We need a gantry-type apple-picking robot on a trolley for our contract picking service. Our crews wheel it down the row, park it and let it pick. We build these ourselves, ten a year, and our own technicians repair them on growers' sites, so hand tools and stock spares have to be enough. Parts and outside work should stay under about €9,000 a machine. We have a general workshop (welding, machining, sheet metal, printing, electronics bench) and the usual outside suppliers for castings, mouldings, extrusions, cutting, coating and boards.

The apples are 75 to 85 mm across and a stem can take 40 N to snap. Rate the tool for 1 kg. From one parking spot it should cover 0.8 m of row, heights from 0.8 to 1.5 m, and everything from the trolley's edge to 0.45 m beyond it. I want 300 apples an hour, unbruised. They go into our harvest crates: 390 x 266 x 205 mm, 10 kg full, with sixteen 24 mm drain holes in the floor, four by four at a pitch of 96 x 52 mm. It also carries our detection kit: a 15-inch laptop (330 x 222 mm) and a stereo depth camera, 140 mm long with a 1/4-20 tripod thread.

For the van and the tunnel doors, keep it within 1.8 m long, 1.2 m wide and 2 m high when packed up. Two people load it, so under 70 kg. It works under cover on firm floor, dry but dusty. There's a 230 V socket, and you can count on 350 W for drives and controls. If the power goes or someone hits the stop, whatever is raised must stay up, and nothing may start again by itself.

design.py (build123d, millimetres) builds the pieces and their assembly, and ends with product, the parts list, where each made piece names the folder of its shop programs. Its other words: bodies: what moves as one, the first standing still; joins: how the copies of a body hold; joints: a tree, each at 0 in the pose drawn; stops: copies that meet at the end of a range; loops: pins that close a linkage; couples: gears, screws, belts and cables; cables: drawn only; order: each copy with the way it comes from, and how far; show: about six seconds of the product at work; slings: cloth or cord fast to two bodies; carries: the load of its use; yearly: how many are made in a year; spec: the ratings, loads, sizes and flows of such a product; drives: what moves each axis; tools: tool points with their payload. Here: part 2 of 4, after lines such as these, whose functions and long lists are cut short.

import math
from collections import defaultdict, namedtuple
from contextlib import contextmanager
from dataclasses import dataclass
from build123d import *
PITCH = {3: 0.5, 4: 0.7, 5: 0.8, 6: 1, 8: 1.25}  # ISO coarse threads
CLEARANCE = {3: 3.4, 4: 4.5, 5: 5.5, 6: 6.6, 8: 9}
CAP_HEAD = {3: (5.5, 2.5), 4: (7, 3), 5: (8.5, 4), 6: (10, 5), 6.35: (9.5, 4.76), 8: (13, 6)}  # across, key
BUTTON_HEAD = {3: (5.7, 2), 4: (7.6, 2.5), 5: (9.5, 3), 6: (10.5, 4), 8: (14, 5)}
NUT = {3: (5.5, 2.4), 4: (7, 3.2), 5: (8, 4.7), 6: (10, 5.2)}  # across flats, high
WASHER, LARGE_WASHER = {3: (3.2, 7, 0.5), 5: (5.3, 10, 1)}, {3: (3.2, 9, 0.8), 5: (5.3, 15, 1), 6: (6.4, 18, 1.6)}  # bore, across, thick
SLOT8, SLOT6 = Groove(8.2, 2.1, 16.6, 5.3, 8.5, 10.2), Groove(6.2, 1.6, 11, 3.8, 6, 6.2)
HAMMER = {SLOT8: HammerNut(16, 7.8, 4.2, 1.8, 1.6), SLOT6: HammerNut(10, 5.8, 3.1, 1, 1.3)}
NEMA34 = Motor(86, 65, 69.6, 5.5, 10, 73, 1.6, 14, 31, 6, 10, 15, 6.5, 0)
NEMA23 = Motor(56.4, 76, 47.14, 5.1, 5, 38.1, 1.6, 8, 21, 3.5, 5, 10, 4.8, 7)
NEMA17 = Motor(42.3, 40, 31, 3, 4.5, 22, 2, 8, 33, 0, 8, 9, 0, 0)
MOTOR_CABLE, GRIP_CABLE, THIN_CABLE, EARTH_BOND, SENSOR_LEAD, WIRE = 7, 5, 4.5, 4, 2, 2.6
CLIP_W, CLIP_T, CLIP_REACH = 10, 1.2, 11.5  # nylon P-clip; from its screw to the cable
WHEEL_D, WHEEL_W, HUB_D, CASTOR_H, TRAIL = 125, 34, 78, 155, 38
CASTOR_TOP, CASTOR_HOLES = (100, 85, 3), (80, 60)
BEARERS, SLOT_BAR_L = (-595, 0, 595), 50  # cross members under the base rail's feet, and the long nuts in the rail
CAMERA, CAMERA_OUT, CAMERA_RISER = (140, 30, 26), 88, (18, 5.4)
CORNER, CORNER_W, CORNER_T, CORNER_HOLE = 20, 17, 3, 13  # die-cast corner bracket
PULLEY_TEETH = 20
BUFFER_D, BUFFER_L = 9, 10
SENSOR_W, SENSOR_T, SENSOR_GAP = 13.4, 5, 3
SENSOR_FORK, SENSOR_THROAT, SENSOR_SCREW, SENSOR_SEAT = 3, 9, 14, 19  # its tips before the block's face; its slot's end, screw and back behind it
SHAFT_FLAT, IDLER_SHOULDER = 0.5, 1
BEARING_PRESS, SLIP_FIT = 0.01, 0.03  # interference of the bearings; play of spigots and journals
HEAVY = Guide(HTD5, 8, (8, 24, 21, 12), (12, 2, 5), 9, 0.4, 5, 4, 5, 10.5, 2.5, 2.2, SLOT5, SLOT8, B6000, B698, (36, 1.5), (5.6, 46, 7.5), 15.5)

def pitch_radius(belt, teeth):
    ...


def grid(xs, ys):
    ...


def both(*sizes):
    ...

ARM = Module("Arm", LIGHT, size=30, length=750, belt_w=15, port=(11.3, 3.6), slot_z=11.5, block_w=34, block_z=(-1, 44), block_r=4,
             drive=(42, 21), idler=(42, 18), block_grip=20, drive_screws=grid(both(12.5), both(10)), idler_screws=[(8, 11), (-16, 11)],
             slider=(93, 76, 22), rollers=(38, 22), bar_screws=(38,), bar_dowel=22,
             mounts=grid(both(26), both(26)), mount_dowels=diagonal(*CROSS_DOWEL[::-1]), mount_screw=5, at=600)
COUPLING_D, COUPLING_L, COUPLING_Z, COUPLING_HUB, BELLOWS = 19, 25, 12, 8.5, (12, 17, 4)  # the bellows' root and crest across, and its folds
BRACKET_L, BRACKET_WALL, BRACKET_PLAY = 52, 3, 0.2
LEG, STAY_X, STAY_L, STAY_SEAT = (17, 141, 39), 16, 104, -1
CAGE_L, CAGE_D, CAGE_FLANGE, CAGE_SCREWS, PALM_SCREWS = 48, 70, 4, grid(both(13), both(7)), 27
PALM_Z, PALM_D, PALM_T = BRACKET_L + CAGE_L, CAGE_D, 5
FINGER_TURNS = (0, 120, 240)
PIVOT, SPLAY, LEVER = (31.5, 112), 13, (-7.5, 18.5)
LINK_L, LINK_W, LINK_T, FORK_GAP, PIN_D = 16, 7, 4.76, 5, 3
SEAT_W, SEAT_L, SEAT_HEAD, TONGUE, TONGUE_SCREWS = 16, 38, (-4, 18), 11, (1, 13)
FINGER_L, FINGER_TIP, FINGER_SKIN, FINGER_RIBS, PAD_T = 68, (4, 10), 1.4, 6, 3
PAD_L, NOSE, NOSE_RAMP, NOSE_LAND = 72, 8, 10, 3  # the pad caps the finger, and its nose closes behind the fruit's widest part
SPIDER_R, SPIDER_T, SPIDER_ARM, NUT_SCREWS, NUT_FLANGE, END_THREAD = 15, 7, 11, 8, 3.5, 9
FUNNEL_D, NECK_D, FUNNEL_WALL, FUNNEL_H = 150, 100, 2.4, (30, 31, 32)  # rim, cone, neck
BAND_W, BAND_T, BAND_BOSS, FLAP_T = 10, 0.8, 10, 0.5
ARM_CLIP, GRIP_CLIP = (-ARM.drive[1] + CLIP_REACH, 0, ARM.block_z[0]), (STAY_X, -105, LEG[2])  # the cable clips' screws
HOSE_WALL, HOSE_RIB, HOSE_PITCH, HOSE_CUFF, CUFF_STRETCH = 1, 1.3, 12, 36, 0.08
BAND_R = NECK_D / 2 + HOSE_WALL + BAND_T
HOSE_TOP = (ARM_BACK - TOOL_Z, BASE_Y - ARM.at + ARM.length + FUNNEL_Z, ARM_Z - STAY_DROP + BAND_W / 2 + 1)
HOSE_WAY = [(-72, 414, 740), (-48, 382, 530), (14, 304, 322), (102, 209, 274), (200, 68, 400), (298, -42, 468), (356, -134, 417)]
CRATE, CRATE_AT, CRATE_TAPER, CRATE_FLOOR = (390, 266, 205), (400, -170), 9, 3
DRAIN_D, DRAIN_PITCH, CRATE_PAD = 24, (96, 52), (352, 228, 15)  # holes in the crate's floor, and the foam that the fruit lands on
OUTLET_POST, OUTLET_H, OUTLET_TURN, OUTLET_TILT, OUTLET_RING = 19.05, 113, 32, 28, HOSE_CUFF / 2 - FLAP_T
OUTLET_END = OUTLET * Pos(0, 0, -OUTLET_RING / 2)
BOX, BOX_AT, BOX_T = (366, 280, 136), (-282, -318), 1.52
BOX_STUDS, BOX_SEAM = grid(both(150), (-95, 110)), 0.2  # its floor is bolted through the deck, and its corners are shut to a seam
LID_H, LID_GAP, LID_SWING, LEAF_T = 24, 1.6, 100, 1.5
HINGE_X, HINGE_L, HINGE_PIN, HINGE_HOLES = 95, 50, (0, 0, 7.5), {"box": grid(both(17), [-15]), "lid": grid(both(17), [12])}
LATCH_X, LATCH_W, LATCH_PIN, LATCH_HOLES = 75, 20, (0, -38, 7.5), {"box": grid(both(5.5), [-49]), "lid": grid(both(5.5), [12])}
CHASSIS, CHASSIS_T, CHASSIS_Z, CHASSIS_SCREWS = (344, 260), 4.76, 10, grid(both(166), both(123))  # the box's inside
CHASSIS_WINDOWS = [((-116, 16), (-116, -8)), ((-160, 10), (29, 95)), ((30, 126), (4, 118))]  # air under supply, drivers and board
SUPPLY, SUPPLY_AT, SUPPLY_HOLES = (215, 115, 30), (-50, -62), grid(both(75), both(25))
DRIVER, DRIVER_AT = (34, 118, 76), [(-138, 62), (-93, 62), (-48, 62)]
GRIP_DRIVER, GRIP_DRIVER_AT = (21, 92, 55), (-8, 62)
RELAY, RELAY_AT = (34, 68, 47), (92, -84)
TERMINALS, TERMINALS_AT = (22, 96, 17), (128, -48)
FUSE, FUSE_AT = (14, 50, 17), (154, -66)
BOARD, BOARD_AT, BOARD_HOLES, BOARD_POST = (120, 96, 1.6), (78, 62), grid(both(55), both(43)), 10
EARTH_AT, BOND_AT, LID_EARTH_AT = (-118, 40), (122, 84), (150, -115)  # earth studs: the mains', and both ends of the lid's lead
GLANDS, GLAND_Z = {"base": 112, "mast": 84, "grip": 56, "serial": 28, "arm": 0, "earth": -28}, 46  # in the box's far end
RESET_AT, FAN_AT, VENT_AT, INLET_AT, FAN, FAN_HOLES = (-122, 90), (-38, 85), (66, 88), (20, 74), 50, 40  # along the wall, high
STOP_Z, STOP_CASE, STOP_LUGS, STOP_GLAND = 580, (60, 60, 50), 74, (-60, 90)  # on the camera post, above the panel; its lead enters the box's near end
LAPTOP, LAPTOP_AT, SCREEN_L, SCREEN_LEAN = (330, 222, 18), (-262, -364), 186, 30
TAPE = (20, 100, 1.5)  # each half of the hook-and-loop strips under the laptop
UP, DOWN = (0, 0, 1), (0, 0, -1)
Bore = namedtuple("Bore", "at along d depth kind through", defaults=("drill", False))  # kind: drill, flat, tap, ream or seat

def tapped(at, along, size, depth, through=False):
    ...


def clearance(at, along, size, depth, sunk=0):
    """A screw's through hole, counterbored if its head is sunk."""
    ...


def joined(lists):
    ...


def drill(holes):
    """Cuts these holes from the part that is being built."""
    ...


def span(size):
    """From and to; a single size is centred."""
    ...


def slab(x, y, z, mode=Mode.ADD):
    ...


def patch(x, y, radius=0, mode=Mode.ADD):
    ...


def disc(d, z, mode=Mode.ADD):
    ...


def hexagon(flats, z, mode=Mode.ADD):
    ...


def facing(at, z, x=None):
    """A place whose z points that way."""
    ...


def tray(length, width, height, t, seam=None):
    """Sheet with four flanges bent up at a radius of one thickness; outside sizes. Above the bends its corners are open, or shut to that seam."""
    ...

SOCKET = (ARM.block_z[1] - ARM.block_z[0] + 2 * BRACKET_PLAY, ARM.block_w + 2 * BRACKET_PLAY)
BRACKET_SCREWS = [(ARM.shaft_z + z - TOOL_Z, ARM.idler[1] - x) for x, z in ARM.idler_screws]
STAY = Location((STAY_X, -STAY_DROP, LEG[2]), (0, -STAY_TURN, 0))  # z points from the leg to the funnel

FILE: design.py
def make_tool_bracket():
    """A sleeve over the arm's idler block, with the leg that holds the funnel's stay. Two screws free it and bare the tensioner."""
    wide, high = (size + 2 * BRACKET_WALL for size in SOCKET)
    with BuildPart() as bracket:
        with BuildSketch() as outline:
            Rectangle(wide, high)
            fillet(outline.vertices().sort_by_distance((wide, -high, 0))[1:], 2)
        extrude(amount=BRACKET_L)
        with BuildSketch():
            patch((wide / 2 - LEG[0], wide / 2), (-LEG[1], 0), 2)
        extrude(amount=LEG[2])
        slab(SOCKET[0], (ARM.block_w / 2 - SOCKET[1], ARM.block_w / 2), (0, ARM.idler[0]), Mode.SUBTRACT)
        slab((0, SOCKET[0] / 2 + 1.8), 7, (0, SENSOR_SEAT), Mode.SUBTRACT)  # clears the limit sensor's screw
        holes = [Bore((x, high / 2, z), (0, -1, 0), CLEARANCE[3], BRACKET_WALL + BRACKET_PLAY, through=True) for x, z in BRACKET_SCREWS]
        holes += [Bore((x, y, BRACKET_L), DOWN, 4, 7.5, "flat") for x, y in CAGE_SCREWS]  # M3 inserts
        drill([*holes, Bore(GRIP_CLIP, DOWN, 5, 10, "flat")])  # M4 insert
        with Locations(STAY):  # M6 insert, and a flat for the lock nut
            disc(7, (-16, 2), Mode.SUBTRACT)
            disc(12, (STAY_SEAT, 2), Mode.SUBTRACT)
    return bracket.part


def make_motor_cage():
    room = NEMA17.side + 1.2
    with BuildPart() as cage:
        disc(CAGE_D - 6, (0, CAGE_L))
        slab(CAGE_D, room, (CAGE_FLANGE, CAGE_L), Mode.SUBTRACT)  # windows on both sides
        disc(CAGE_D, (0, CAGE_FLANGE))
        disc(CAGE_D, (CAGE_L - CAGE_FLANGE, CAGE_L))
        with BuildSketch(Plane.XY.offset(CAGE_L)):
            RectangleRounded(room, room, 4)
            patch((0, room / 2 + 4), 16)  # passes the motor's socket
        extrude(amount=-CAGE_FLANGE, mode=Mode.SUBTRACT)
        inserts = [Bore((0, y, CAGE_L), DOWN, 5, 10, "flat") for y in both(PALM_SCREWS)]
        drill(inserts + joined(clearance((x, y, 0), UP, 3, CAGE_FLANGE) for x, y in CAGE_SCREWS))
    return cage.part


def pin_holes(radius, z, width, d):
    """One reamed hole across each of the three arms."""
    return [Bore(tuple(Vector(radius, width / 2, z).rotate(Axis.Z, a)), tuple(Vector(0, -1, 0).rotate(Axis.Z, a)), d, width, "ream", True) for a in FINGER_TURNS]


def palm_holes():
    holes = joined(clearance((x, y, 0), UP, 3, PALM_T) for x, y in grid(span(NEMA17.holes), span(NEMA17.holes)))
    holes += joined(clearance((0, y, 0), UP, 4, PALM_T) for y in both(PALM_SCREWS))
    return holes + [Bore((0, 0, 0), UP, NEMA17.pilot + 0.1, PALM_T, "seat", True)]


def palm_pin_holes():
    return pin_holes(PIVOT[0], PIVOT[1] - PALM_Z, LINK_T, PIN_D + 0.03)


def make_palm():
    with BuildPart() as palm:  # NEMA 17 face below, three pivot lugs above
        disc(PALM_D, (0, PALM_T))
        with PolarLocations(PIVOT[0], len(FINGER_TURNS)):
            slab((-4, 6), LINK_T, (PALM_T, PIVOT[1] - PALM_Z + 4))
        disc(PALM_D, (0, PIVOT[1]), Mode.INTERSECT)
        drill(palm_holes() + palm_pin_holes())
    return palm.part


def spider_holes():
    return [Bore((0, 0, SPIDER_T / 2), DOWN, 10.3, SPIDER_T, through=True)] + joined(tapped((0, y, SPIDER_T / 2), DOWN, 3, SPIDER_T, True) for y in both(NUT_SCREWS))


def spider_pin_holes():
    return pin_holes(SPIDER_R, 0, SPIDER_ARM, PIN_D - 0.02)


def make_spider():
    tip = SPIDER_R + LINK_W / 2
    with BuildPart() as spider:
        with BuildSketch() as outline:
            Circle(11.5)
            with PolarLocations(0, len(FINGER_TURNS)):
                patch((0, tip), SPIDER_ARM)
            fillet(outline.vertices().sort_by_distance((0, 0, 0))[:6], 2.5)
            with PolarLocations(tip, len(FINGER_TURNS)):
                RectangleRounded(2 * LINK_W + 4, FORK_GAP, 1.7, mode=Mode.SUBTRACT)
        extrude(amount=SPIDER_T / 2, both=True)
        drill(spider_holes() + spider_pin_holes())
    return spider.part


def finger_link_holes():
    return [Bore((0, y, LINK_T / 2), DOWN, PIN_D + 0.03, LINK_T, "ream", True) for y in (0, LINK_L)]


def make_finger_link():
    with BuildPart() as link:
        with BuildSketch():
            with Locations((0, LINK_L / 2)):
                SlotCenterToCenter(LINK_L, LINK_W, rotation=90)
        extrude(amount=LINK_T / 2, both=True)
        drill(finger_link_holes())
    return link.part


CHEEK = (SEAT_W - FORK_GAP) / 2
TONGUE_SPOTS = grid(TONGUE_SCREWS, [SEAT_L - TONGUE / 2])
FORK_END = LEVER[1] + LINK_W / 2 + 1.4


def finger_seat_holes():
    holes = [Bore((x, y, SEAT_W / 2), DOWN, PIN_D - 0.02, SEAT_W, "ream", True) for x, y in ((0, 0), LEVER)]
    return holes + joined(clearance((x, y, SEAT_W / 2), DOWN, 3, CHEEK) + tapped((x, y, -SEAT_W / 2), UP, 3, CHEEK, True) for x, y in TONGUE_SPOTS)


def make_finger_seat():
    """A bell crank about z: forked below for the palm's lug and the link, and above for the finger's tongue."""
    (inner, outer), (x, y) = SEAT_HEAD, LEVER
    with BuildPart() as seat:
        with BuildSketch() as outline:
            Polygon((-3.5, -4.5), (5, -4.5), (outer, SEAT_L - 16), (outer, SEAT_L), (inner, SEAT_L), (x - 4.5, y), align=None)
            fillet([v for v in outline.vertices() if v.Y < y + 4], 3)
        extrude(amount=SEAT_W / 2, both=True)
        slab(60, (-10, FORK_END), FORK_GAP, Mode.SUBTRACT)
        slab(60, (SEAT_L - TONGUE, SEAT_L), FORK_GAP, Mode.SUBTRACT)
        drill(finger_seat_holes())
    return seat.part


FINGER_ROOT = SEAT_HEAD[1] - SEAT_HEAD[0]
FINGER_SLOPE = math.degrees(math.atan2((FINGER_ROOT - FINGER_TIP[0]) / 2, FINGER_L))


def wedge(root, tip, length):
    Polygon((-root / 2, 0), (root / 2, 0), (tip / 2, length), (-tip / 2, length), align=None)


def make_finger():
    """A fin-ray wedge along y: two thin nylon skins and cross ribs, which give in the middle but hold the soft tip against the stem's pull."""
    step = 8
    with BuildPart() as finger:
        with BuildSketch():
            wedge(FINGER_ROOT, FINGER_TIP[0], FINGER_L)
        extrude(amount=SEAT_W, both=True)
        with BuildSketch(Plane.ZY):
            wedge(SEAT_W, FINGER_TIP[1], FINGER_L)
        extrude(amount=FINGER_ROOT, both=True, mode=Mode.INTERSECT)
        with BuildSketch():
            for k in range(FINGER_RIBS):
                y = 4 + k * step
                wide = FINGER_ROOT - 2 * FINGER_SKIN - 2 * y * math.tan(math.radians(FINGER_SLOPE))
                with Locations((0, y)):
                    Trapezoid(wide, step - FINGER_SKIN, 90 - FINGER_SLOPE, align=(Align.CENTER, Align.MIN))
        extrude(amount=SEAT_W, both=True, mode=Mode.SUBTRACT)
        slab(FINGER_ROOT, (0.5 - TONGUE, 0), FORK_GAP)
        with Locations(*[(x - sum(SEAT_HEAD) / 2, y - SEAT_L) for x, y in TONGUE_SPOTS]):
            disc(3.2, FORK_GAP, Mode.SUBTRACT)
    return finger.part


def make_finger_pad():
    """In 50 Shore A. It lines the finger's inner face and caps its tip."""
    face = [(0, 0), (-PAD_T, 0), (-PAD_T, PAD_L - NOSE_LAND - NOSE_RAMP), (-PAD_T - NOSE, PAD_L - NOSE_LAND), (-PAD_T - NOSE, PAD_L), (FINGER_TIP[0], PAD_L + PAD_T)]
    face = [Vector(-FINGER_ROOT / 2, 0) + Vector(*point).rotate(Axis.Z, -FINGER_SLOPE) for point in face]
    with BuildPart() as pad:
        with BuildSketch() as outline:
            Polygon(*grid(span(FINGER_TIP[0]), [FINGER_L]), *reversed(face), align=None)
            fillet([outline.vertices().sort_by_distance(point)[0] for point in face[1:]], 2)
        extrude(amount=SEAT_W, both=True)
        with BuildSketch(Plane.ZY):
            wedge(SEAT_W + 1, FINGER_TIP[1] + 2, PAD_L + 2 * PAD_T)
        extrude(amount=FINGER_ROOT, both=True, mode=Mode.INTERSECT)
    return pad.part


def make_funnel():
    """The rim lies on z = 0."""
    rim, cone, neck = FUNNEL_H
    mouth, throat, foot = FUNNEL_D / 2, NECK_D / 2, -rim - cone - neck
    with BuildPart() as funnel:
        with BuildSketch(Plane.XZ):
            outside = [(throat, foot), (throat, -rim - cone), (mouth, -rim), (mouth, 0)]
            inside = [(mouth - FUNNEL_WALL, 0), (mouth - FUNNEL_WALL, 1 - rim), (throat - FUNNEL_WALL, 1 - rim - cone)]
            Polygon(*outside, *inside, (throat - FUNNEL_WALL, foot), align=None)
        revolve(axis=Axis.Z)
    return funnel.part


def make_outlet_ring():
    """Carries a fruit buffer inside the hose's lower cuff, and backs the clamp."""
    with BuildPart() as ring:
        disc(NECK_D, (0, OUTLET_RING))
        Hole(NECK_D / 2 - FUNNEL_WALL)
    return ring.part


OUTLET_POST_L = OUTLET_H + BAND_W


def outlet_post_holes():
    return tapped((0, 0, 0), UP, 6, 15) + clearance((0, OUTLET_POST / 2, OUTLET_H), (0, -1, 0), 6, OUTLET_POST)


def make_outlet_post():
    with BuildPart() as post:
        hexagon(OUTLET_POST, (0, OUTLET_POST_L))
        drill(outlet_post_holes())
    return post.part


def make_crate_pad():
    with BuildPart() as pad:
        with BuildSketch():
            RectangleRounded(*CRATE_PAD[:2], 8)
            with Locations((DRAIN_PITCH[0] / 2, DRAIN_PITCH[1] / 2)):
                Circle(DRAIN_D / 2, mode=Mode.SUBTRACT)
        extrude(amount=CRATE_PAD[2])
    return pad.part


def make_fruit_buffer():
    """Six soft flaps that slow the fruit once it is over the hose's crest; its own weight takes it through."""
    with BuildPart() as flaps:
        with BuildSketch():
            Circle(NECK_D / 2 - 0.2)
            Circle(16, mode=Mode.SUBTRACT)
            with PolarLocations(0, 3, angular_range=180):
                SlotOverall(NECK_D - 7, 3, mode=Mode.SUBTRACT)
        extrude(amount=FLAP_T)
    return flaps.part


# ---------------------------------------------------------------- control box
LID = (BOX[0] + 2 * (BOX_T + LID_GAP), BOX[1] + 2 * (BOX_T + LID_GAP))
LID_Z = BOX[2] + BOX_T
LID_PLACE = Location((0, 0, LID_Z), (180, 0, 0))
HINGES = [facing((x, BOX[1] / 2, LID_Z - LID_H), (0, 1, 0), (-1, 0, 0)) for x in both(HINGE_X)]
LATCH = facing((LATCH_X, -BOX[1] / 2, LID_Z - LID_H), (0, -1, 0), (1, 0, 0))


def stud_places(host):
    """The clinch studs of hinges and latch, on the inner faces of "box" or "lid"."""
    z = LID_GAP if host == "lid" else -BOX_T
    return [hinge * Pos(x, y, z) for hinge in HINGES for x, y in HINGE_HOLES[host]] + [LATCH * Pos(x, y, z) for x, y in LATCH_HOLES[host]]


def make_control_box():
    body = tray(*BOX, BOX_T, BOX_SEAM)
    with BuildPart() as box:
        add(body)
        with BuildSketch():  # clinch standoffs and studs
            with Locations(*CHASSIS_SCREWS):
                Circle(3.55)
            with Locations(*BOX_STUDS):
                Circle(2.5)
        extrude(amount=BOX_T, mode=Mode.SUBTRACT)
        with BuildSketch(Plane.YZ.offset(BOX[0] / 2)):
            with Locations(*grid(GLANDS.values(), [GLAND_Z])):  # M16 glands
                Circle(8.1)
            with Locations(EARTH_AT, BOND_AT):  # clinch studs
                Circle(2)
            with Locations(RESET_AT):  # 16 mm push button
                Circle(8.1)
            with Locations(FAN_AT):
                with GridLocations(7, 0, 5, 1):
                    SlotOverall(30, 4, rotation=90)
                with Locations(*[(v, v) for v in span(FAN_HOLES)]):
                    Circle(CLEARANCE[4] / 2)
            with Locations(VENT_AT):  # air outlet
                with GridLocations(8, 0, 11, 1):
                    SlotOverall(26, 4, rotation=90)
        extrude(amount=-BOX_T, mode=Mode.SUBTRACT)
        with BuildSketch(Plane.YZ.offset(-BOX[0] / 2)):  # M16 gland of the stop button's lead
            with Locations(STOP_GLAND):
                Circle(8.1)
        extrude(amount=BOX_T, mode=Mode.SUBTRACT)
        with BuildSketch(Plane.XZ.offset(BOX[1] / 2)):  # IEC C14 inlet with switch and fuse
            with Locations(INLET_AT):
                Rectangle(47.4, 27.4)
        extrude(amount=-BOX_T, mode=Mode.SUBTRACT)
        with Locations(*stud_places("box")):
            disc(3, (0, BOX_T), Mode.SUBTRACT)
    return box.part


def make_box_lid():
    body = tray(*LID, LID_H, BOX_T, BOX_SEAM)
    with BuildPart() as lid:
        add(body)
        with Locations(*[LID_PLACE.inverse() * place for place in stud_places("lid")]):
            disc(3, (0, BOX_T), Mode.SUBTRACT)
        with Locations(LID_EARTH_AT):
            disc(4, (0, BOX_T), Mode.SUBTRACT)
    return lid.part


def foot_screws(size, at):
    """The two screws through the feet of a driver, relay or terminal strip."""
    return [(at[0], at[1] + y) for y in span(size[1] - 9)]


def chassis_screws():
    units = [(DRIVER, at) for at in DRIVER_AT] + [(GRIP_DRIVER, GRIP_DRIVER_AT), (RELAY, RELAY_AT), (TERMINALS, TERMINALS_AT), (FUSE, FUSE_AT)]
    return joined(foot_screws(*unit) for unit in units)


def chassis_holes():
    holes = joined(tapped((x, y, CHASSIS_T), DOWN, 4, CHASSIS_T, True) for x, y in chassis_screws())
    return holes + joined(tapped((BOARD_AT[0] + x, BOARD_AT[1] + y, CHASSIS_T), DOWN, 3, CHASSIS_T, True) for x, y in BOARD_HOLES)


def make_chassis():
    with BuildPart() as chassis:
        with BuildSketch():
            RectangleRounded(*CHASSIS, 4)
            for window in CHASSIS_WINDOWS:
                patch(*window, 6, Mode.SUBTRACT)
            with Locations(*CHASSIS_SCREWS, *[(SUPPLY_AT[0] + x, SUPPLY_AT[1] + y) for x, y in SUPPLY_HOLES]):
                Circle(CLEARANCE[4] / 2, mode=Mode.SUBTRACT)
        extrude(amount=CHASSIS_T)
        drill(chassis_holes())
    return chassis.part


def make_controller_board():
    with BuildPart() as board:
        slab(BOARD[0], BOARD[1], (0, BOARD[2]))
        with Locations(*BOARD_HOLES):
            Hole(1.6)
    return board.part


# ---------------------------------------------------------------- bought: fasteners and bearings
def make_cap_screw(d, length):
    across, key = CAP_HEAD[d]
    with BuildPart() as screw:
        disc(across, (0, d))
        disc(d, (-length, 0))
        hexagon(key, (0.45 * d, d), Mode.SUBTRACT)
    return screw.part


def make_button_screw(d, length):
    across, key = BUTTON_HEAD[d]
    with BuildPart() as screw:
        with BuildSketch(Plane.XZ):
            with BuildLine():
                Polyline((0.4 * d, 0.55 * d), (0, 0.55 * d), (0, -length), (d / 2, -length), (d / 2, 0), (across / 2, 0))
                RadiusArc((0.4 * d, 0.55 * d), (across / 2, 0), d)
            make_face()
        revolve(axis=Axis.Z)
        hexagon(key, (0.22 * d, d), Mode.SUBTRACT)
    return screw.part


def make_hexagon_bolt(d, length, flats, high):
    with BuildPart() as bolt:
        hexagon(flats, (0, high))
        disc(d, (-length, 0))
    return bolt.part


def make_wing_screw(d, length):
    with BuildPart() as screw:
        with BuildSketch(Plane.XZ) as wings:
            Polygon((-d, 1), (d, 1), (2.8 * d, 1.8 * d), (2 * d, 2.8 * d), (0, d), (-2 * d, 2.8 * d), (-2.8 * d, 1.8 * d), align=None)
            fillet(wings.vertices().sort_by(Axis.Y)[3:], d / 2)
        extrude(amount=d / 5, both=True)
        disc(2 * d, (0, 1.3 * d))
        disc(d, (-length, 0))
    return screw.part


def make_set_screw(d, length):
    with BuildPart() as screw:
        disc(d, (-length, 0))
        hexagon(d / 2, (-d / 2, 0), Mode.SUBTRACT)
    return screw.part


def make_nut(d, flats, high):
    with BuildPart() as nut:
        hexagon(flats, (0, high))
        Hole(d / 2)
    return nut.part


def make_round(d, z, bore=0):
    """Rods, pins, studs, inserts, shims and the rings of bearings."""
    with BuildPart() as part:
        disc(d, z)
        if bore:
            disc(bore, z, Mode.SUBTRACT)
    return part.part


def make_hammer_nut(groove, d):
    nut = HAMMER[groove]
    with BuildPart() as hammer:
        for length, high in ((nut.length, -nut.thick), (nut.width, nut.neck)):
            with BuildSketch() as plan:
                Rectangle(nut.width, length)
                fillet([v for v in plan.vertices() if v.X * v.Y > 0], nut.width * 0.49)  # so that it can turn one way
            extrude(amount=high)
        with BuildSketch(Plane.YZ) as end:
            patch(nut.length, (-nut.thick, nut.neck))
            chamfer(end.vertices().group_by(Axis.Y)[0], nut.bevel)
        extrude(amount=nut.width, both=True, mode=Mode.INTERSECT)
        Hole(d / 2)
    return hammer.part


def make_slot_bar():
    nut = HAMMER[SLOT8]
    with BuildPart() as bar:
        slab(SLOT_BAR_L, nut.length, (-nut.thick, 0))
        chamfer(bar.edges().filter_by(Axis.X).group_by(Axis.Z)[0], nut.bevel)
        slab(SLOT_BAR_L, nut.width, (0, nut.neck))
        Hole(3)
    return bar.part


def make_cable_clip(d):
    """Drawn shut, about its screw; the cable runs along y."""
    with BuildPart() as clip:
        slab((-CLIP_REACH, CLIP_W / 2), CLIP_W, (0, 2 * CLIP_T))
        Hole(2.2)
        with Locations(facing((-CLIP_REACH, 0, CLIP_T + d / 2), (0, 1, 0))):
            disc(d + 2 * CLIP_T, CLIP_W)
            disc(d, CLIP_W, Mode.SUBTRACT)
    return clip.part


def make_corner_bracket():
    with BuildPart() as bracket:
        with BuildSketch(Plane.XZ):
            Polygon((0, 0), (CORNER, 0), (CORNER, CORNER_T), (CORNER_T, CORNER), (0, CORNER), align=None)
        extrude(amount=CORNER_W / 2, both=True)
        slab((CORNER_T, CORNER), CORNER_W - 5, (CORNER_T, CORNER), Mode.SUBTRACT)
        drill(clearance((CORNER_HOLE, 0, 0), UP, 4, CORNER_T) + clearance((0, 0, CORNER_HOLE), (1, 0, 0), 4, CORNER_T))
    return bracket.part


def make_board_post():
    with BuildPart() as post:
        hexagon(5.5, (0, BOARD_POST))
        disc(3, (-6, 0))
        disc(3, (BOARD_POST - 7, BOARD_POST), Mode.SUBTRACT)
    return post.part


# ---------------------------------------------------------------- bought: castors
AXLE = (-TRAIL, 0, WHEEL_D / 2 - CASTOR_H)
FORK_TOP, FORK_W, FORK_T, RACE_D = -14, 42, 3, 62


def make_castor_top():
    with BuildPart() as top:
        with BuildSketch():
            RectangleRounded(*CASTOR_TOP[:2], 7)
            with GridLocations(*CASTOR_HOLES, 2, 2):
                Circle(CLEARANCE[8] / 2, mode=Mode.SUBTRACT)
        extrude(amount=-CASTOR_TOP[2])
        disc(RACE_D - 8, (-8, -CASTOR_TOP[2]))
        disc(12, (FORK_TOP - FORK_T - 0.1, -8))  # king pin
        disc(18, (FORK_TOP - FORK_T - 3, FORK_TOP - FORK_T - 0.1))
    return top.part

def make_castor_fork(braked):
    with BuildPart() as fork:
        with BuildSketch(Plane.XZ):
            Polygon((AXLE[0] - 13, AXLE[2] + 1), (AXLE[0] + 10, AXLE[2] - 8), (28, FORK_TOP - 12), (28, FORK_TOP), (-28, FORK_TOP), align=None)
            with Locations((AXLE[0], AXLE[2])):
                Circle(13.1)
        extrude(amount=FORK_W / 2 + FORK_T, both=True)
        slab(WHEEL_D, FORK_W, (-CASTOR_H, FORK_TOP - FORK_T), Mode.SUBTRACT)
        disc(RACE_D, (FORK_TOP, -8))
        disc(12.1, (FORK_TOP - FORK_T, 0), Mode.SUBTRACT)
        with Locations(facing(AXLE, (0, 1, 0))):
            disc(10, FORK_W)
            hexagon(16, (FORK_W / 2 + FORK_T, FORK_W / 2 + FORK_T + 7))
            hexagon(16, (-FORK_W / 2 - FORK_T - 7, -FORK_W / 2 - FORK_T))
        if braked:  # rocker pedal on the axle
            with Locations(Location(AXLE, (0, 15, 0))):
                slab(70, (FORK_W / 2 + FORK_T, FORK_W / 2 + FORK_T + 16), (7, 10))
    return fork.part


def make_castor_hub():
    with BuildPart() as hub:
        disc(HUB_D, WHEEL_W - 4)
        disc(HUB_D - 10, WHEEL_W, Mode.SUBTRACT)
        with PolarLocations(HUB_D / 4, 6):
            slab(HUB_D / 2 - 4, 7, 16)
        disc(26, FORK_W - 0.4)
        Hole(5.05)
    return hub.part


def make_castor_tyre():
    with BuildPart() as tyre:
        disc(WHEEL_D, WHEEL_W)
        fillet(tyre.edges().filter_by(GeomType.CIRCLE), 9)
        Hole(HUB_D / 2)
    return tyre.part


# ---------------------------------------------------------------- bought: drive parts
def make_roller_tyre(g):
    bore, outside, root, wide = g.roller
    with BuildPart() as tyre:
        disc(outside, wide - 1)
        Torus(root / 2 + 0.52 * g.rod, 0.52 * g.rod, mode=Mode.SUBTRACT)
        Hole(0.75 * bore + 0.02)
    return tyre.part


def toothed_drum(belt, teeth, width, flange):
    land = pitch_radius(belt, teeth) - belt.land
    with BuildPart() as drum:
        with BuildSketch():
            Circle(land)
            with PolarLocations(land, teeth):
                SlotOverall(2 * belt.tooth + 0.4, belt.root + 0.2, mode=Mode.SUBTRACT)
        extrude(amount=width / 2, both=True)
        if flange:
            disc(flange[0], (width / 2 - flange[1], width / 2))
            disc(flange[0], (-width / 2, flange[1] - width / 2))
    return drum.part


def make_pulley(belt, teeth, width, flange, bore, flat, screw):
    """With a D-bore and a set screw over the flat."""
    drum = toothed_drum(belt, teeth, width, flange)
    with BuildPart() as pulley:
        add(drum)
        with BuildSketch():
            Circle(bore / 2)
            patch((flat, bore), bore, mode=Mode.SUBTRACT)
        extrude(amount=width, both=True, mode=Mode.SUBTRACT)
        drill(tapped((0, 0, 0), (1, 0, 0), screw, pitch_radius(belt, teeth) - belt.land, True))
    return pulley.part


def make_idler(m):
    """Toothed, and bored for two bearings; the arm's has no flanges."""
    g, bearing, half = m.guide, m.guide.idler_bearing, m.idler_w / 2
    drum = toothed_drum(g.belt, PULLEY_TEETH, m.idler_w, (g.flange[0] - 2, g.flange[1]) if g is HEAVY else None)
    with BuildPart() as idler:
        add(drum)
        Hole(bearing.outside / 2 - IDLER_SHOULDER)
        disc(bearing.outside - BEARING_PRESS, (half - bearing.width, half), Mode.SUBTRACT)
        disc(bearing.outside - BEARING_PRESS, (-half, bearing.width - half), Mode.SUBTRACT)
    return idler.part


def make_belt(belt, width, teeth, centres):
    """Round a pulley at the origin and one at x = centres."""
    r1, r2 = (pitch_radius(belt, n) for n in teeth)
    lean = math.asin((r1 - r2) / centres)
    wrap, run = r1 * (math.pi / 2 + lean), centres * math.cos(lean)
    half = wrap + run + r2 * (math.pi / 2 - lean)

    def point(s, h):
        """s along the pitch line from the far side of the first pulley, and h outside it."""
        if not 0 <= s <= half:
            x, y = point(-s if s < 0 else 2 * half - s, h)
            return x, -y
        if s < wrap:
            return -(r1 + h) * math.cos(s / r1), (r1 + h) * math.sin(s / r1)
        if s < wrap + run:
            return (r1 + h) * math.sin(lean) + (s - wrap) * math.cos(lean), (r1 + h) * math.cos(lean) - (s - wrap) * math.sin(lean)
        return centres + (r2 + h) * math.cos((half - s) / r2), (r2 + h) * math.sin((half - s) / r2)

    count = round(2 * half / belt.pitch)
    tooth = [(-belt.root / 2, 0), (-belt.root / 5, belt.tooth), (belt.root / 5, belt.tooth), (belt.root / 2, 0)]  # straight flanks
    inside = Wire.make_polygon([point(k * 2 * half / count + s, -belt.land - h) for k in range(count) for s, h in tooth])
    a, b, c, d, e, f = (point(s, belt.back) for s in (0, wrap, wrap + run, half, -wrap - run, -wrap))
    with BuildPart() as loop:
        with BuildLine() as back:
            Line(b, c)
            ThreePointArc(c, d, e)
            Line(e, f)
            ThreePointArc(f, a, b)
        extrude(Pos(0, 0, -width / 2) * Face(back.wire(), [inside]), amount=width, dir=UP, clean=False)
    return loop.part


def motor_body(motor, z, notched=True):
    """A length of a square stepper frame; the flange's face lies on z = 0 and the shaft points up."""
    with BuildPart() as body:
        with BuildSketch(Plane.XY.offset(z[0])) as outline:
            Rectangle(motor.side, motor.side)
            chamfer(outline.vertices(), 4)
            if notched and motor.notch:
                with PolarLocations(0, 4):
                    patch(*[(motor.holes / 2 - motor.notch, motor.side)] * 2, motor.notch, Mode.SUBTRACT)
        extrude(amount=z[1] - z[0])
    return body.part


def motor_plug(motor):
    """The mouth of the keyed socket on the rear cap."""
    return (0, -motor.side / 2 - 3, motor.rear / 2 - motor.length)


def make_motor_case(motor):
    back = motor.rear - motor.length
    ends = [motor_body(motor, (-motor.front, 0), False), motor_body(motor, (-motor.length, back))]
    if motor.neck:
        ends.append(motor_body(motor, (-motor.front - motor.neck, -motor.front)))
    with BuildPart() as caps:
        add(ends)
        disc(motor.pilot, (0, motor.pilot_h))
        disc(motor.shaft + 0.1, (back - 4, motor.pilot_h), Mode.SUBTRACT)
        disc(0.6 * motor.side, (2.5 - motor.length, back - 4), Mode.SUBTRACT)  # the encoder's room
        disc(0.2 * motor.side, (-motor.length, 1 - motor.length), Mode.SUBTRACT)
        with PolarLocations(0.45 * motor.side, 4, 28):  # sunk heads of the tie screws
            disc(0.08 * motor.side, (-motor.length, 2 - motor.length), Mode.SUBTRACT)
            disc(0.06 * motor.side, (0.3 - motor.length, 2 - motor.length))
        with GridLocations(motor.holes, motor.holes, 2, 2):
            disc(motor.hole, (-motor.deep, 0), Mode.SUBTRACT)
        with Locations(motor_plug(motor)):
            slab(14, (0, 4), motor.rear - 3)
    return caps.part


def make_motor_stator(motor):
    body = motor_body(motor, (motor.rear - motor.length, -motor.front - motor.neck))
    with BuildPart() as stator:
        add(body)
        disc(0.6 * motor.side + 0.4, (-motor.length, 0), Mode.SUBTRACT)
    return stator.part


def make_motor_rotor(motor):
    back = motor.rear - motor.length
    with BuildPart() as rotor:
        disc(motor.shaft, (back - 4, motor.reach))
        chamfer(rotor.edges().sort_by(Axis.Z)[-1], 0.5)
        disc(0.6 * motor.side, (back + 0.1, -motor.front - motor.neck - 0.1))
        if motor.flat:
            slab((motor.flat, motor.shaft), motor.shaft, (6, motor.reach), Mode.SUBTRACT)
        if motor is NEMA17:  # the lead screw's end is tapped for the nut's stop
            disc(3, (motor.reach - END_THREAD, motor.reach), Mode.SUBTRACT)
    return rotor.part


def make_motor_encoder(motor):
    return make_round(0.6 * motor.side - 2, (2.5 - motor.length, motor.rear - motor.length - 5))


def make_motor_brake():
    with BuildPart() as brake:
        slab(78, 78, (-NEMA34.length - 24, -NEMA34.length))
        chamfer(brake.edges().filter_by(Axis.Z), 12)
    return brake.part


def make_coupling():
    """Two slit hubs with clamp screws, and a thin steel bellows between them."""
    root, crest, folds = BELLOWS
    wave = [((crest if k % 2 else root) / 2, COUPLING_HUB + k * (COUPLING_L - 2 * COUPLING_HUB) / (2 * folds)) for k in range(2 * folds + 1)]
    with BuildPart() as coupling:
        with BuildSketch(Plane.XZ):
            Polygon(*wave, *[(r - 0.4, z) for r, z in reversed(wave)], align=None)
        revolve(axis=Axis.Z)
        for z in (COUPLING_HUB / 2, COUPLING_L - COUPLING_HUB / 2):
            with Locations((0, 0, z)):
                disc(COUPLING_D, COUPLING_HUB)
                slab(0.8, (0, COUPLING_D), COUPLING_HUB, Mode.SUBTRACT)
                with Locations(facing((-4, 6, 0), (-1, 0, 0))):
                    disc(5, (0, 6), Mode.SUBTRACT)
                    disc(4.4, (0, 1))
                    disc(2.5, (-8, 0))
        Hole(NEMA23.shaft / 2)
    return coupling.part


def make_lead_nut():
    with BuildPart() as nut:
        disc(22, (0, NUT_FLANGE))
        disc(10.2, (-11.5, 0))
        Hole(NEMA17.shaft / 2 + 0.03)
        with PolarLocations(NUT_SCREWS, 4):
            Hole(1.75)
    return nut.part


def make_buffer():
    with BuildPart() as buffer:
        disc(BUFFER_D, (0, BUFFER_L))
        fillet(buffer.edges().sort_by(Axis.Z)[-1], 2)
        disc(3, (-5, 0))
    return buffer.part


def make_limit_sensor():
    with BuildPart() as sensor:
        slab((-SENSOR_SEAT, SENSOR_FORK), SENSOR_W, (0, SENSOR_T))
        slab((-SENSOR_THROAT, SENSOR_FORK), SENSOR_GAP, (0, SENSOR_T), Mode.SUBTRACT)
        with Locations((-SENSOR_SCREW, 0)):
            Hole(1.6)
    return sensor.part


# ---------------------------------------------------------------- bought: fruit path
def make_band_clamp():
    """Its boss for the stay points along x."""
    with BuildPart() as band:
        disc(2 * BAND_R, BAND_W)
        with Locations(facing((BAND_R, 0, 0), (1, 0, 0), (0, 1, 0))):
            hexagon(BAND_W, (-0.6, BAND_BOSS))
            disc(6, (0, BAND_BOSS), Mode.SUBTRACT)
        with PolarLocations(BAND_R + 4, 1, -100):  # worm housing and screw
            slab(9, 16, BAND_W + 2)
            Cylinder(3.5, 28, rotation=(90, 0, 0))
        disc(2 * (BAND_R - BAND_T), 2 * BAND_W, Mode.SUBTRACT)
    return band.part


def make_hose():
    cuff, end = ((OUTLET_END * Pos(0, 0, z)).position - Vector(HOSE_TOP) for z in (HOSE_CUFF + FLAP_T, 0))
    points = [Vector(0, 0, -HOSE_CUFF), *(Vector(p) - Vector(HOSE_TOP) for p in HOSE_WAY), cuff]
    way = Edge.make_spline(points, [Vector(DOWN), (end - cuff).normalized()])
    count, r = 2 * round(way.length / HOSE_PITCH), NECK_D / 2
    planes = [Plane((0, 0, 0), (1, 0, 0), DOWN)]
    for k in range(count + 1):
        along, across = way % (k / count), planes[-1].x_dir
        planes.append(Plane(way @ (k / count), across - along * across.dot(along), along))
    outside = [Wire.make_circle(r + HOSE_WALL + HOSE_RIB * (0 < k <= count and k % 2 == 0), plane) for k, plane in enumerate(planes)]
    inside = [Wire.make_circle(r, plane) for plane in (planes[0], *planes[1::2])]
    skins = joined(Shell.make_loft(rings, ruled=True).faces() for rings in (outside, inside))
    with BuildPart() as hose:
        add(Solid(Shell([*skins, Face(outside[0], [inside[0]]), Face(outside[-1], [inside[-1]])])), clean=False)
    return hose.part


def make_crate():
    (length, width, high), wall, rib = CRATE, 2.5, 5
    taper = math.degrees(math.atan2(CRATE_TAPER, high))
    with BuildPart() as panels:  # the walls lie back between rim, foot and corner posts
        for sizes in ((length + 2, width - 70), (length - 80, width + 2)):
            slab(*sizes, (12, high - 48))
            slab(*sizes, (high - 44, high - 14))
        with GridLocations(104, 0, 2, 1):
            slab(4, width + 2, (0, high), Mode.SUBTRACT)
        with GridLocations(0, 94, 1, 2):
            slab(length + 2, 4, (0, high), Mode.SUBTRACT)
        with BuildSketch(Plane.XY.offset(high)):
            Rectangle(length - 2 * rib, width - 2 * rib)
        extrude(amount=-high, taper=taper, mode=Mode.SUBTRACT)
    with BuildPart() as crate:
        with BuildSketch(Plane.XY.offset(high)):
            RectangleRounded(length, width, 20)
        extrude(amount=-high, taper=taper)
        with BuildSketch(Plane.XY.offset(high)):
            RectangleRounded(length - 2 * (rib + wall), width - 2 * (rib + wall), 13)
        extrude(amount=CRATE_FLOOR - high, taper=taper, mode=Mode.SUBTRACT)
        add(panels.part, mode=Mode.SUBTRACT)
        with BuildSketch(Plane.XY.offset(high - 11)):  # the groove round the rim
            Rectangle(length + 2, width + 2)
            RectangleRounded(length - 7, width - 7, 17, mode=Mode.SUBTRACT)
        extrude(amount=7, mode=Mode.SUBTRACT)
        for plane, fields in ((Plane.YZ, {-72: 3, 0: 6, 72: 3}), (Plane.XZ, {-104: 6, 0: 6, 104: 6})):  # upright vents, in three fields to a wall
            with BuildSketch(plane):
                for middle, columns in fields.items():
                    with Locations((middle, (high - 36) / 2)):
                        with GridLocations(14.5, 35, columns, 4):
                            Rectangle(8, 27)
                    with Locations((middle, high - 29)):
                        if plane == Plane.YZ and middle:
                            with GridLocations(14.5, 0, columns, 1):
                                Rectangle(8, 22)
                        elif plane == Plane.YZ:  # hand holes
                            RectangleRounded(80, 22, 4)
            extrude(amount=length, both=True, mode=Mode.SUBTRACT)
        with GridLocations(*DRAIN_PITCH, 4, 4):
            disc(DRAIN_D, (0, CRATE_FLOOR), Mode.SUBTRACT)
    return crate.part


# ---------------------------------------------------------------- bought: camera, laptop and electrics
CAMERA_END = 7


def make_camera():
    length, deep, high = CAMERA
    with BuildPart() as camera:
        slab(length - 2 * CAMERA_END, deep, (0, high))
        fillet(camera.edges().filter_by(Axis.X), 4)
        lenses = [Bore((x, deep / 2, high / 2), (0, -1, 0), 14, 2, "flat") for x in (-52, -12, 52)]
        drill([*lenses, Bore((0, 0, 0), UP, 6.35, 8, "flat")])  # 1/4-20 tripod thread
    return camera.part


def make_camera_end():
    with BuildPart() as end:
        slab((0, CAMERA_END), CAMERA[1] - 4, (2, CAMERA[2] - 2))
        fillet(end.edges().filter_by(Axis.Y).group_by(Axis.X)[-1], 6)
    return end.part


LAPTOP_HINGE, KNUCKLES, KNUCKLE_W = (0, LAPTOP[1] / 2 - 18, LAPTOP[2] + 3), grid(both(115), [0]), 22


def make_laptop_base():
    length, deep, high = LAPTOP
    with BuildPart() as base:
        with BuildSketch():
            RectangleRounded(length, deep, 6)
        extrude(amount=high)
        chamfer(base.edges().group_by(Axis.Z)[0], 4)
        slab(length - 32, (-28, 72), (high - 1.5, high), Mode.SUBTRACT)
        slab((-85, 25), (-102, -38), (high - 0.5, high), Mode.SUBTRACT)  # touchpad
        with Locations((0, 22)):
            with GridLocations(16.4, 16.4, 18, 6):
                slab(14, 14, (high - 1.5, high))
        with Locations(LAPTOP_HINGE):
            with Locations(*KNUCKLES):  # friction hinges
                Cylinder(3.5, KNUCKLE_W, rotation=(0, 90, 0))
                Cylinder(1.98, KNUCKLE_W, rotation=(0, 90, 0), mode=Mode.SUBTRACT)
    return base.part


def make_laptop_lid():
    with BuildPart() as lid:
        with BuildSketch(Plane.XZ):
            patch(LAPTOP[0], (0, SCREEN_L), 5)
        extrude(amount=3, both=True)
        with Locations(*KNUCKLES):
            slab(KNUCKLE_W + 0.4, 8, 8, Mode.SUBTRACT)
        Cylinder(2, LAPTOP[0] - 60, rotation=(0, 90, 0))
        slab(LAPTOP[0] - 14, (-3, -2), (18, SCREEN_L - 8), Mode.SUBTRACT)
    return lid.part


def make_laptop_screen():
    with BuildPart() as screen:
        slab(LAPTOP[0] - 14, (-2.8, -2), (18, SCREEN_L - 8))
    return screen.part


def make_tape_strip():
    with BuildPart() as strip:
        slab(*TAPE[:2], (0, TAPE[2]))
    return strip.part


def make_footed_unit(size, fins=0):
    """A driver, relay or terminal strip: a case on two feet, with its terminals on top."""
    wide, long, high = size
    with BuildPart() as unit:
        slab(wide, long, (0, 3))
        slab(wide, long - 20, (0, high - 8))
        slab(12, long - 26, (0, high))
        if fins:
            with Locations((-wide / 2, 0)):
                with GridLocations(0, (long - 24) / fins, 1, fins):
                    slab(wide / 3, 5, (6, high), Mode.SUBTRACT)
        with Locations(*foot_screws(size, (0, 0))):
            Hole(CLEARANCE[4] / 2)
    return unit.part


SUPPLY_STEP = (17, 16)  # the terminals' end: long, high


def make_power_supply():
    long, wide, high = SUPPLY
    with BuildPart() as supply:
        slab(long, wide, (0, high))
        slab((long / 2 - SUPPLY_STEP[0], long), wide, (SUPPLY_STEP[1], high), Mode.SUBTRACT)
        with Locations((-50, 0)):  # fan
            disc(58, (high - 2, high), Mode.SUBTRACT)
        with Locations((40, 0)):  # vents
            with GridLocations(9, 0, 8, 1):
                slab(4, 80, (high - 2, high), Mode.SUBTRACT)
        with Locations(*SUPPLY_HOLES):
            disc(4, (0, 4.5), Mode.SUBTRACT)
    return supply.part


def make_fan():
    with BuildPart() as fan:
        with BuildSketch():
            RectangleRounded(FAN, FAN, 4)
            Circle(FAN / 2 - 1.5, mode=Mode.SUBTRACT)
            Circle(11)
            with PolarLocations(FAN / 4, 7):
                Rectangle(FAN / 2 - 2, 4)
            with GridLocations(FAN_HOLES, FAN_HOLES, 2, 2):
                Circle(2, mode=Mode.SUBTRACT)
        extrude(amount=10)
    return fan.part


def make_gland():
    with BuildPart() as gland:
        disc(18, (0, 22))
        fillet(gland.edges().sort_by(Axis.Z)[-1], 4)
        hexagon(20, (0, 5))
        hexagon(20, (9, 16))
        disc(16, (-8, 0))
        Hole(3.6)
    return gland.part


def make_stop_body():
    """A closed case on two lugs, one above the other; its front lies on z = 0, and x points up."""
    high, wide, deep = STOP_CASE
    with BuildPart() as body:
        slab(high, wide, (-deep, 0))
        slab(STOP_LUGS + 10, 14, (-deep, 3 - deep))
        disc(29.5, (0, 11))
        disc(22, (0, 20))
        drill(joined(clearance((x, 0, 3 - deep), DOWN, 4, 3) for x in both(STOP_LUGS / 2)))
    return body.part


def make_stop_head():
    with BuildPart() as head:
        disc(40, (20, 36))
        fillet(head.edges().sort_by(Axis.Z)[-1], 8)
    return head.part


def make_reset_button():
    with BuildPart() as button:
        disc(18, (0, 2))
        disc(12, (2, 3.5))
        disc(16, (-12, 0))
        disc(12, (-24, -12))
    return button.part


PLUG, PLUG_X, PLUG_TAIL = (19, 24, (-14, 22)), -11.5, 36
INLET_BODY, INLET_TABS = (47, 27, 24), {"live": (14, 8), "neutral": (0, 8), "earth": (-14, 8)}
BOOT_START, BOOT_END, BOOT_WALL, BOOT_COLLAR, BOOT_STRETCH = 6, 33, 2.5, 6, 1.4


def make_inlet_boot():
    """Its collar is stretched over the inlet's back, so that no finger reaches the tabs."""
    wide, high, _ = INLET_BODY
    with BuildPart() as boot:
        slab(wide + 2 * BOOT_WALL, high + 2 * BOOT_WALL, (-BOOT_END, -BOOT_START))
        slab(wide - BOOT_STRETCH, high - BOOT_STRETCH, (BOOT_WALL - BOOT_END, 0), Mode.SUBTRACT)
        slab(wide, high, (BOOT_WALL - BOOT_END, -BOOT_START - BOOT_COLLAR), Mode.SUBTRACT)
        with Locations(*INLET_TABS.values()):
            disc(WIRE + 0.4, (-BOOT_END, 0), Mode.SUBTRACT)
    return boot.part


def make_inlet():
    with BuildPart() as inlet:
        slab(51, 31, (0, 3))
        slab(*INLET_BODY[:2], (-INLET_BODY[2], 0))
        slab((9, 21), 20, (3, 6))  # rocker
        slab(20, 28.2, (-BOX_T - 3, -BOX_T - 0.05))  # snaps
        with Locations((PLUG_X, 0)):
            slab(*PLUG, Mode.SUBTRACT)
    return inlet.part


def make_mains_plug():
    with BuildPart() as plug:
        slab(PLUG[0] + 0.04, PLUG[1] + 0.04, PLUG[2])
        fillet(plug.edges().filter_by(Axis.Z), 3)
        disc(11, (0, PLUG_TAIL))
    return plug.part


LID_FACE, KNUCKLE = LID_GAP + BOX_T, (8, 20)  # the middle knuckle: across, long


def leaf(width, y, z, holes):
    slab(width, y, (z, z + LEAF_T))
    drill(joined(clearance((x, y, z), UP, 3, LEAF_T) for x, y in holes))


def barrel(at, d, length, mode=Mode.ADD):
    with Locations(facing(at, (1, 0, 0))):
        disc(d, length, mode)


def make_hinge_box_leaf():
    with BuildPart() as hinge:
        barrel(HINGE_PIN, KNUCKLE[0], HINGE_L)
        slab(HINGE_L, (-9, -2), (0, HINGE_PIN[2] - 2))  # its top is the stop
        slab(KNUCKLE[1] + 0.2, KNUCKLE[0] + 1, (0, 2 * HINGE_PIN[2]), Mode.SUBTRACT)
        barrel(HINGE_PIN, 3, HINGE_L)
        leaf(HINGE_L, (-21, -9), 0, HINGE_HOLES["box"])
    return hinge.part


def make_hinge_lid_leaf():
    with BuildPart() as hinge:
        leaf(HINGE_L, (5, 18), LID_FACE, HINGE_HOLES["lid"])
        slab(KNUCKLE[1], (0, 5), (LID_FACE, HINGE_PIN[2]))
        barrel(HINGE_PIN, *KNUCKLE)
        with Locations(Location(HINGE_PIN, (90 - LID_SWING, 0, 0))):  # the lug that meets the stop
            slab(KNUCKLE[1], 4, (0, 7))
        barrel(HINGE_PIN, 3.1, HINGE_L, Mode.SUBTRACT)
    return hinge.part


def make_latch_base():
    _, y, z = LATCH_PIN
    with BuildPart() as base:
        slab(LATCH_W, (y - 4, y + 4), (0, z + 3))
        slab(LATCH_W - 3.8, (y - 2, y + 4), (0, z + 3), Mode.SUBTRACT)
        barrel(LATCH_PIN, 2, LATCH_W)
        leaf(LATCH_W, (-54, -6), 0, LATCH_HOLES["box"])
    return base.part


def make_latch_lever():
    _, y, z = LATCH_PIN
    with BuildPart() as lever:
        slab(LATCH_W - 4, (y, 6), (z - 2, z + 2))
        slab(LATCH_W, (0, 4), (0, z + 0.7), Mode.SUBTRACT)
        barrel(LATCH_PIN, 4, LATCH_W - 4)
        barrel(LATCH_PIN, 2.1, LATCH_W, Mode.SUBTRACT)
    return lever.part


def make_catch_plate():
    with BuildPart() as catch:
        leaf(LATCH_W, (1, 17), LID_FACE, LATCH_HOLES["lid"])
        slab(LATCH_W - 4, (1, 4), (LID_FACE, LATCH_PIN[2] + 0.5))
    return catch.part


# ---------------------------------------------------------------- the pieces and their places, in the order of assembly
def spot(place, *at):
    return [round(v, 3) for v in (place * Pos(*at or (0, 0, 0))).position]


def heading(place, way=UP):
    return [round(v, 5) + 0.0 for v in (place * Pos(*way)).position - place.position]


def thread(d, start, end, male=False, pitch=None):
    return {"male": male, "d": d, "pitch": pitch or PITCH[d], "from": list(start), "to": list(end)}


class Plan:
    """Gathers the pieces, their copies, bodies, joins and joints, and the steps that put them together."""

    def __init__(self):
        self.pieces, self.makers, self.places, self.bodies = {}, {}, defaultdict(list), defaultdict(list)
        self.steps, self.joins, self.joints, self.stops, self.couples, self.loops, self.cables, self.clips = [], [], [], [], [], [], [], {}

    def made(self, name, material, finish, maker, *sizes, folder=None):
        self.pieces[name] = {"folder": folder or name.lower().replace(" ", "_"), "material": material, "finish": finish}
        self.makers[name] = (maker, sizes)
        return name

    def bought(self, name, sold_as, maker, *sizes, **more):
        self.pieces[name] = {"bought": sold_as, **more}
        self.makers[name] = (maker, sizes)
        return name

    def put(self, name, body, *places, way=UP, travel=60, **how):
        """Copies of a piece; each comes from that way, in its own coordinates. With no way they come with the step before."""
        copies, steps = [], {}
        for place in places:
            self.places[name].append(place)
            copies.append(f"{name}-{len(self.places[name])}")
            if way is None:
                self.steps[-1]["put"].append(copies[-1])
            else:
                steps.setdefault(tuple(heading(place, way)), []).append(copies[-1])
        self.steps += [{"put": put, **how} if {"in_place", "path"} & set(how) else {"put": put, "from": list(side), "travel": travel, **how} for side, put in steps.items()]
        self.bodies[body] += copies
        return copies[0] if len(copies) == 1 else copies

    @contextmanager
    def group(self, name, side=UP, travel=60, path=None):
        outer, self.steps = self.steps, []
        yield
        way = {"path": path} if path else {"from": list(side), "travel": travel}
        self.steps = [*outer, {"group": name, "steps": self.steps}, {"put": ["@" + name], **way}]

    def joint(self, name, on, place, way=UP, kind="hinge", **more):
        self.joints.append({"name": name, "type": kind, "on": on, "moves": name, "at": spot(place), "axis": heading(place, way), **more})

    def copies(self, name):
        maker, sizes = self.makers[name]
        piece = maker(*sizes)
        return [place * piece for place in self.places[name]]


plan = Plan()
EXTRUDED, MILLED, SHEET = "aluminium 6063-T6", "aluminium 6061-T6", "aluminium 5052-H32"
BRIGHT, GREY, PALE = "aluminium", "#5a6264 plastic", "#d3dad6 paint"
BLACK, SLATE, SMOKE, RED = (f"{colour} anodised aluminium" for colour in ("#26282c", "#3a3d42", "#4e4d4a", "#a8262f"))
TURNED_OVER = Rot(180, 0, 0)


# Every screw and nut on the three modules and the gripper goes in with medium thread locker, but for those that clamp plastics.
def cap_screws(d, length, body, *places):
    return plan.put(plan.bought(f"Cap screw M{d}x{length}", f"ISO4762 M{d}x{length}", make_cap_screw, d, length, finish="stainless steel"), body, *places, travel=length + 60)


def button_screws(d, length, body, *places):
    return plan.put(plan.bought(f"Button screw M{d}x{length}", f"ISO7380 M{d}x{length}", make_button_screw, d, length, finish="stainless steel"), body, *places, travel=length + 15)


def nuts(d, body, *places, travel=20, **how):
    return plan.put(plan.bought(f"Nut M{d}", f"ISO4032 M{d}", make_nut, d, *NUT[d]), body, *places, travel=travel, **how)


def washers(d, body, *places, large=False):
    """Gives the places on top of them."""
    bore, across, thick = (LARGE_WASHER if large else WASHER)[d]
    name, sold_as = (f"Large washer M{d}", f"large or penny washer ISO7093 M{d}, {across} x {thick}, zinc steel") if large else (f"Washer M{d}", f"ISO7089 M{d}")
    plan.put(plan.bought(name, sold_as, make_round, across, (0, thick), bore, material="mild steel", finish="zinc steel"), body, *places, travel=20)
    return [place * Pos(0, 0, thick) for place in places]


def dowel(d, length, body, place, host):
    """The place is its middle."""
    name = plan.bought(f"Dowel pin {d}x{length}", f"ISO2338 {d}x{length}", make_round, d, (0, length))
    plan.joins.append([plan.put(name, body, place * Pos(0, 0, -length / 2), travel=length + 2), host, "press"])


def cable_clip(axis, d, length, body, place):
    """Takes the pull of a hanging cable off its motor's plug."""
    plan.put(plan.bought(f"Cable clip {d}", f"nylon loop clamp for cable {d}, {CLIP_W} wide, hole for M4", make_cable_clip, d, material="PA6", finish="black plastic", grams=0.7), body, place)
    button_screws(4, length, body, place * Pos(0, 0, 2 * CLIP_T))
    plan.clips[axis] = Pos(*spot(place, -CLIP_REACH, 0, CLIP_T + d / 2))


def hammer_nuts(groove, d, body, *places):
    """Each place lies on a profile's face, with x along the slot."""
    nut, slot = HAMMER[groove], int(groove.mouth)
    name = plan.bought(f"Hammer nut {slot} M{d}", f"hammer nut for profile, slot {slot}, M{d}, steel", make_hammer_nut, groove, d, material="mild steel", finish="zinc steel",
                       threads=[thread(d, (0, 0, nut.neck), (0, 0, -nut.thick))])
    for place in places:
        plan.put(name, body, place * Pos(0, 0, -groove.lip), travel=12, turn={"at": spot(place), "axis": heading(place), "angle": 90})


def ball_bearing(bearing, place, inner, outer):
    """inner, outer: the body of each ring and the copy that it is pressed on; None for an inner ring that slides on its axle."""
    z, sold_as = (0, bearing.width), f"BEARING {bearing.name}"
    ring = plan.put(plan.bought(f"Bearing {bearing.name} outer", sold_as, make_round, bearing.outside, z, bearing.ring + 0.04), outer[0], place, travel=60)
    plan.joins.append([ring, outer[1], "press"])
    ring = plan.put(plan.bought(f"Bearing {bearing.name} inner", sold_as, make_round, bearing.ring, z, bearing.bore), inner[0], place, way=None)
    if inner[1]:
        plan.joins.append([ring, inner[1], "press"])  # a close push fit at the nominal size


def pulley(name, body, place, belt, teeth, width, flange, bore, flat, screw, way=UP):
    root = pitch_radius(belt, teeth) - belt.land - belt.tooth
    plan.bought(name, f"timing pulley {belt.name}, {teeth} teeth, {width:.0f} wide, D-bore {bore}", make_pulley, belt, teeth, width, flange, bore, flat, screw,
                material="aluminium 6061", finish=BRIGHT, threads=[thread(screw, (flat, 0, 0), (root, 0, 0))])
    return plan.put(name, body, place, way=way, travel=70)


def set_screw(d, length, body, place, flat):
    plan.put(plan.bought(f"Set screw M{d}x{length}", f"ISO4026 M{d}x{length}", make_set_screw, d, length), body, place * facing((flat + length, 0, 0), (1, 0, 0)), travel=45)


def stepper(axis, motor, sold_as, grams, body, place, rotor_turn=0):
    """A motor as sold: caps, stator, encoder, and the rotor on a hinge of its own."""
    turning, holes = f"{axis.lower()} rotor", grid(span(motor.holes), span(motor.holes))
    threads = [thread(motor.hole, (x, y, 0), (x, y, -motor.deep)) for x, y in holes if motor.hole in PITCH]
    end = [thread(3, (0, 0, motor.reach), (0, 0, motor.reach - END_THREAD))] * (motor is NEMA17)
    plan.put(plan.bought(f"{axis} motor caps", sold_as, make_motor_case, motor, material="die-cast aluminium", finish=BRIGHT, grams=0.2 * grams, threads=threads), body, place, way=DOWN)
    plan.put(plan.bought(f"{axis} motor stator", sold_as, make_motor_stator, motor, material="laminated steel", finish="black paint", grams=0.5 * grams), body, place, way=None)
    plan.put(plan.bought(f"{axis} motor rotor", sold_as, make_motor_rotor, motor, material="steel", finish="ground steel", grams=0.3 * grams, threads=end), turning, place * Rot(0, 0, rotor_turn), way=None)
    plan.put(plan.bought(f"{axis} motor encoder", sold_as, make_motor_encoder, motor, material="FR4", finish="green plastic", grams=2 if motor is NEMA17 else 15), body, place, way=None)
    if "brake" in sold_as:
        plan.put(plan.bought(f"{axis} motor brake", sold_as, make_motor_brake, material="steel", finish="black paint", grams=550), body, place, way=None)
    plan.joint(turning, body, place)
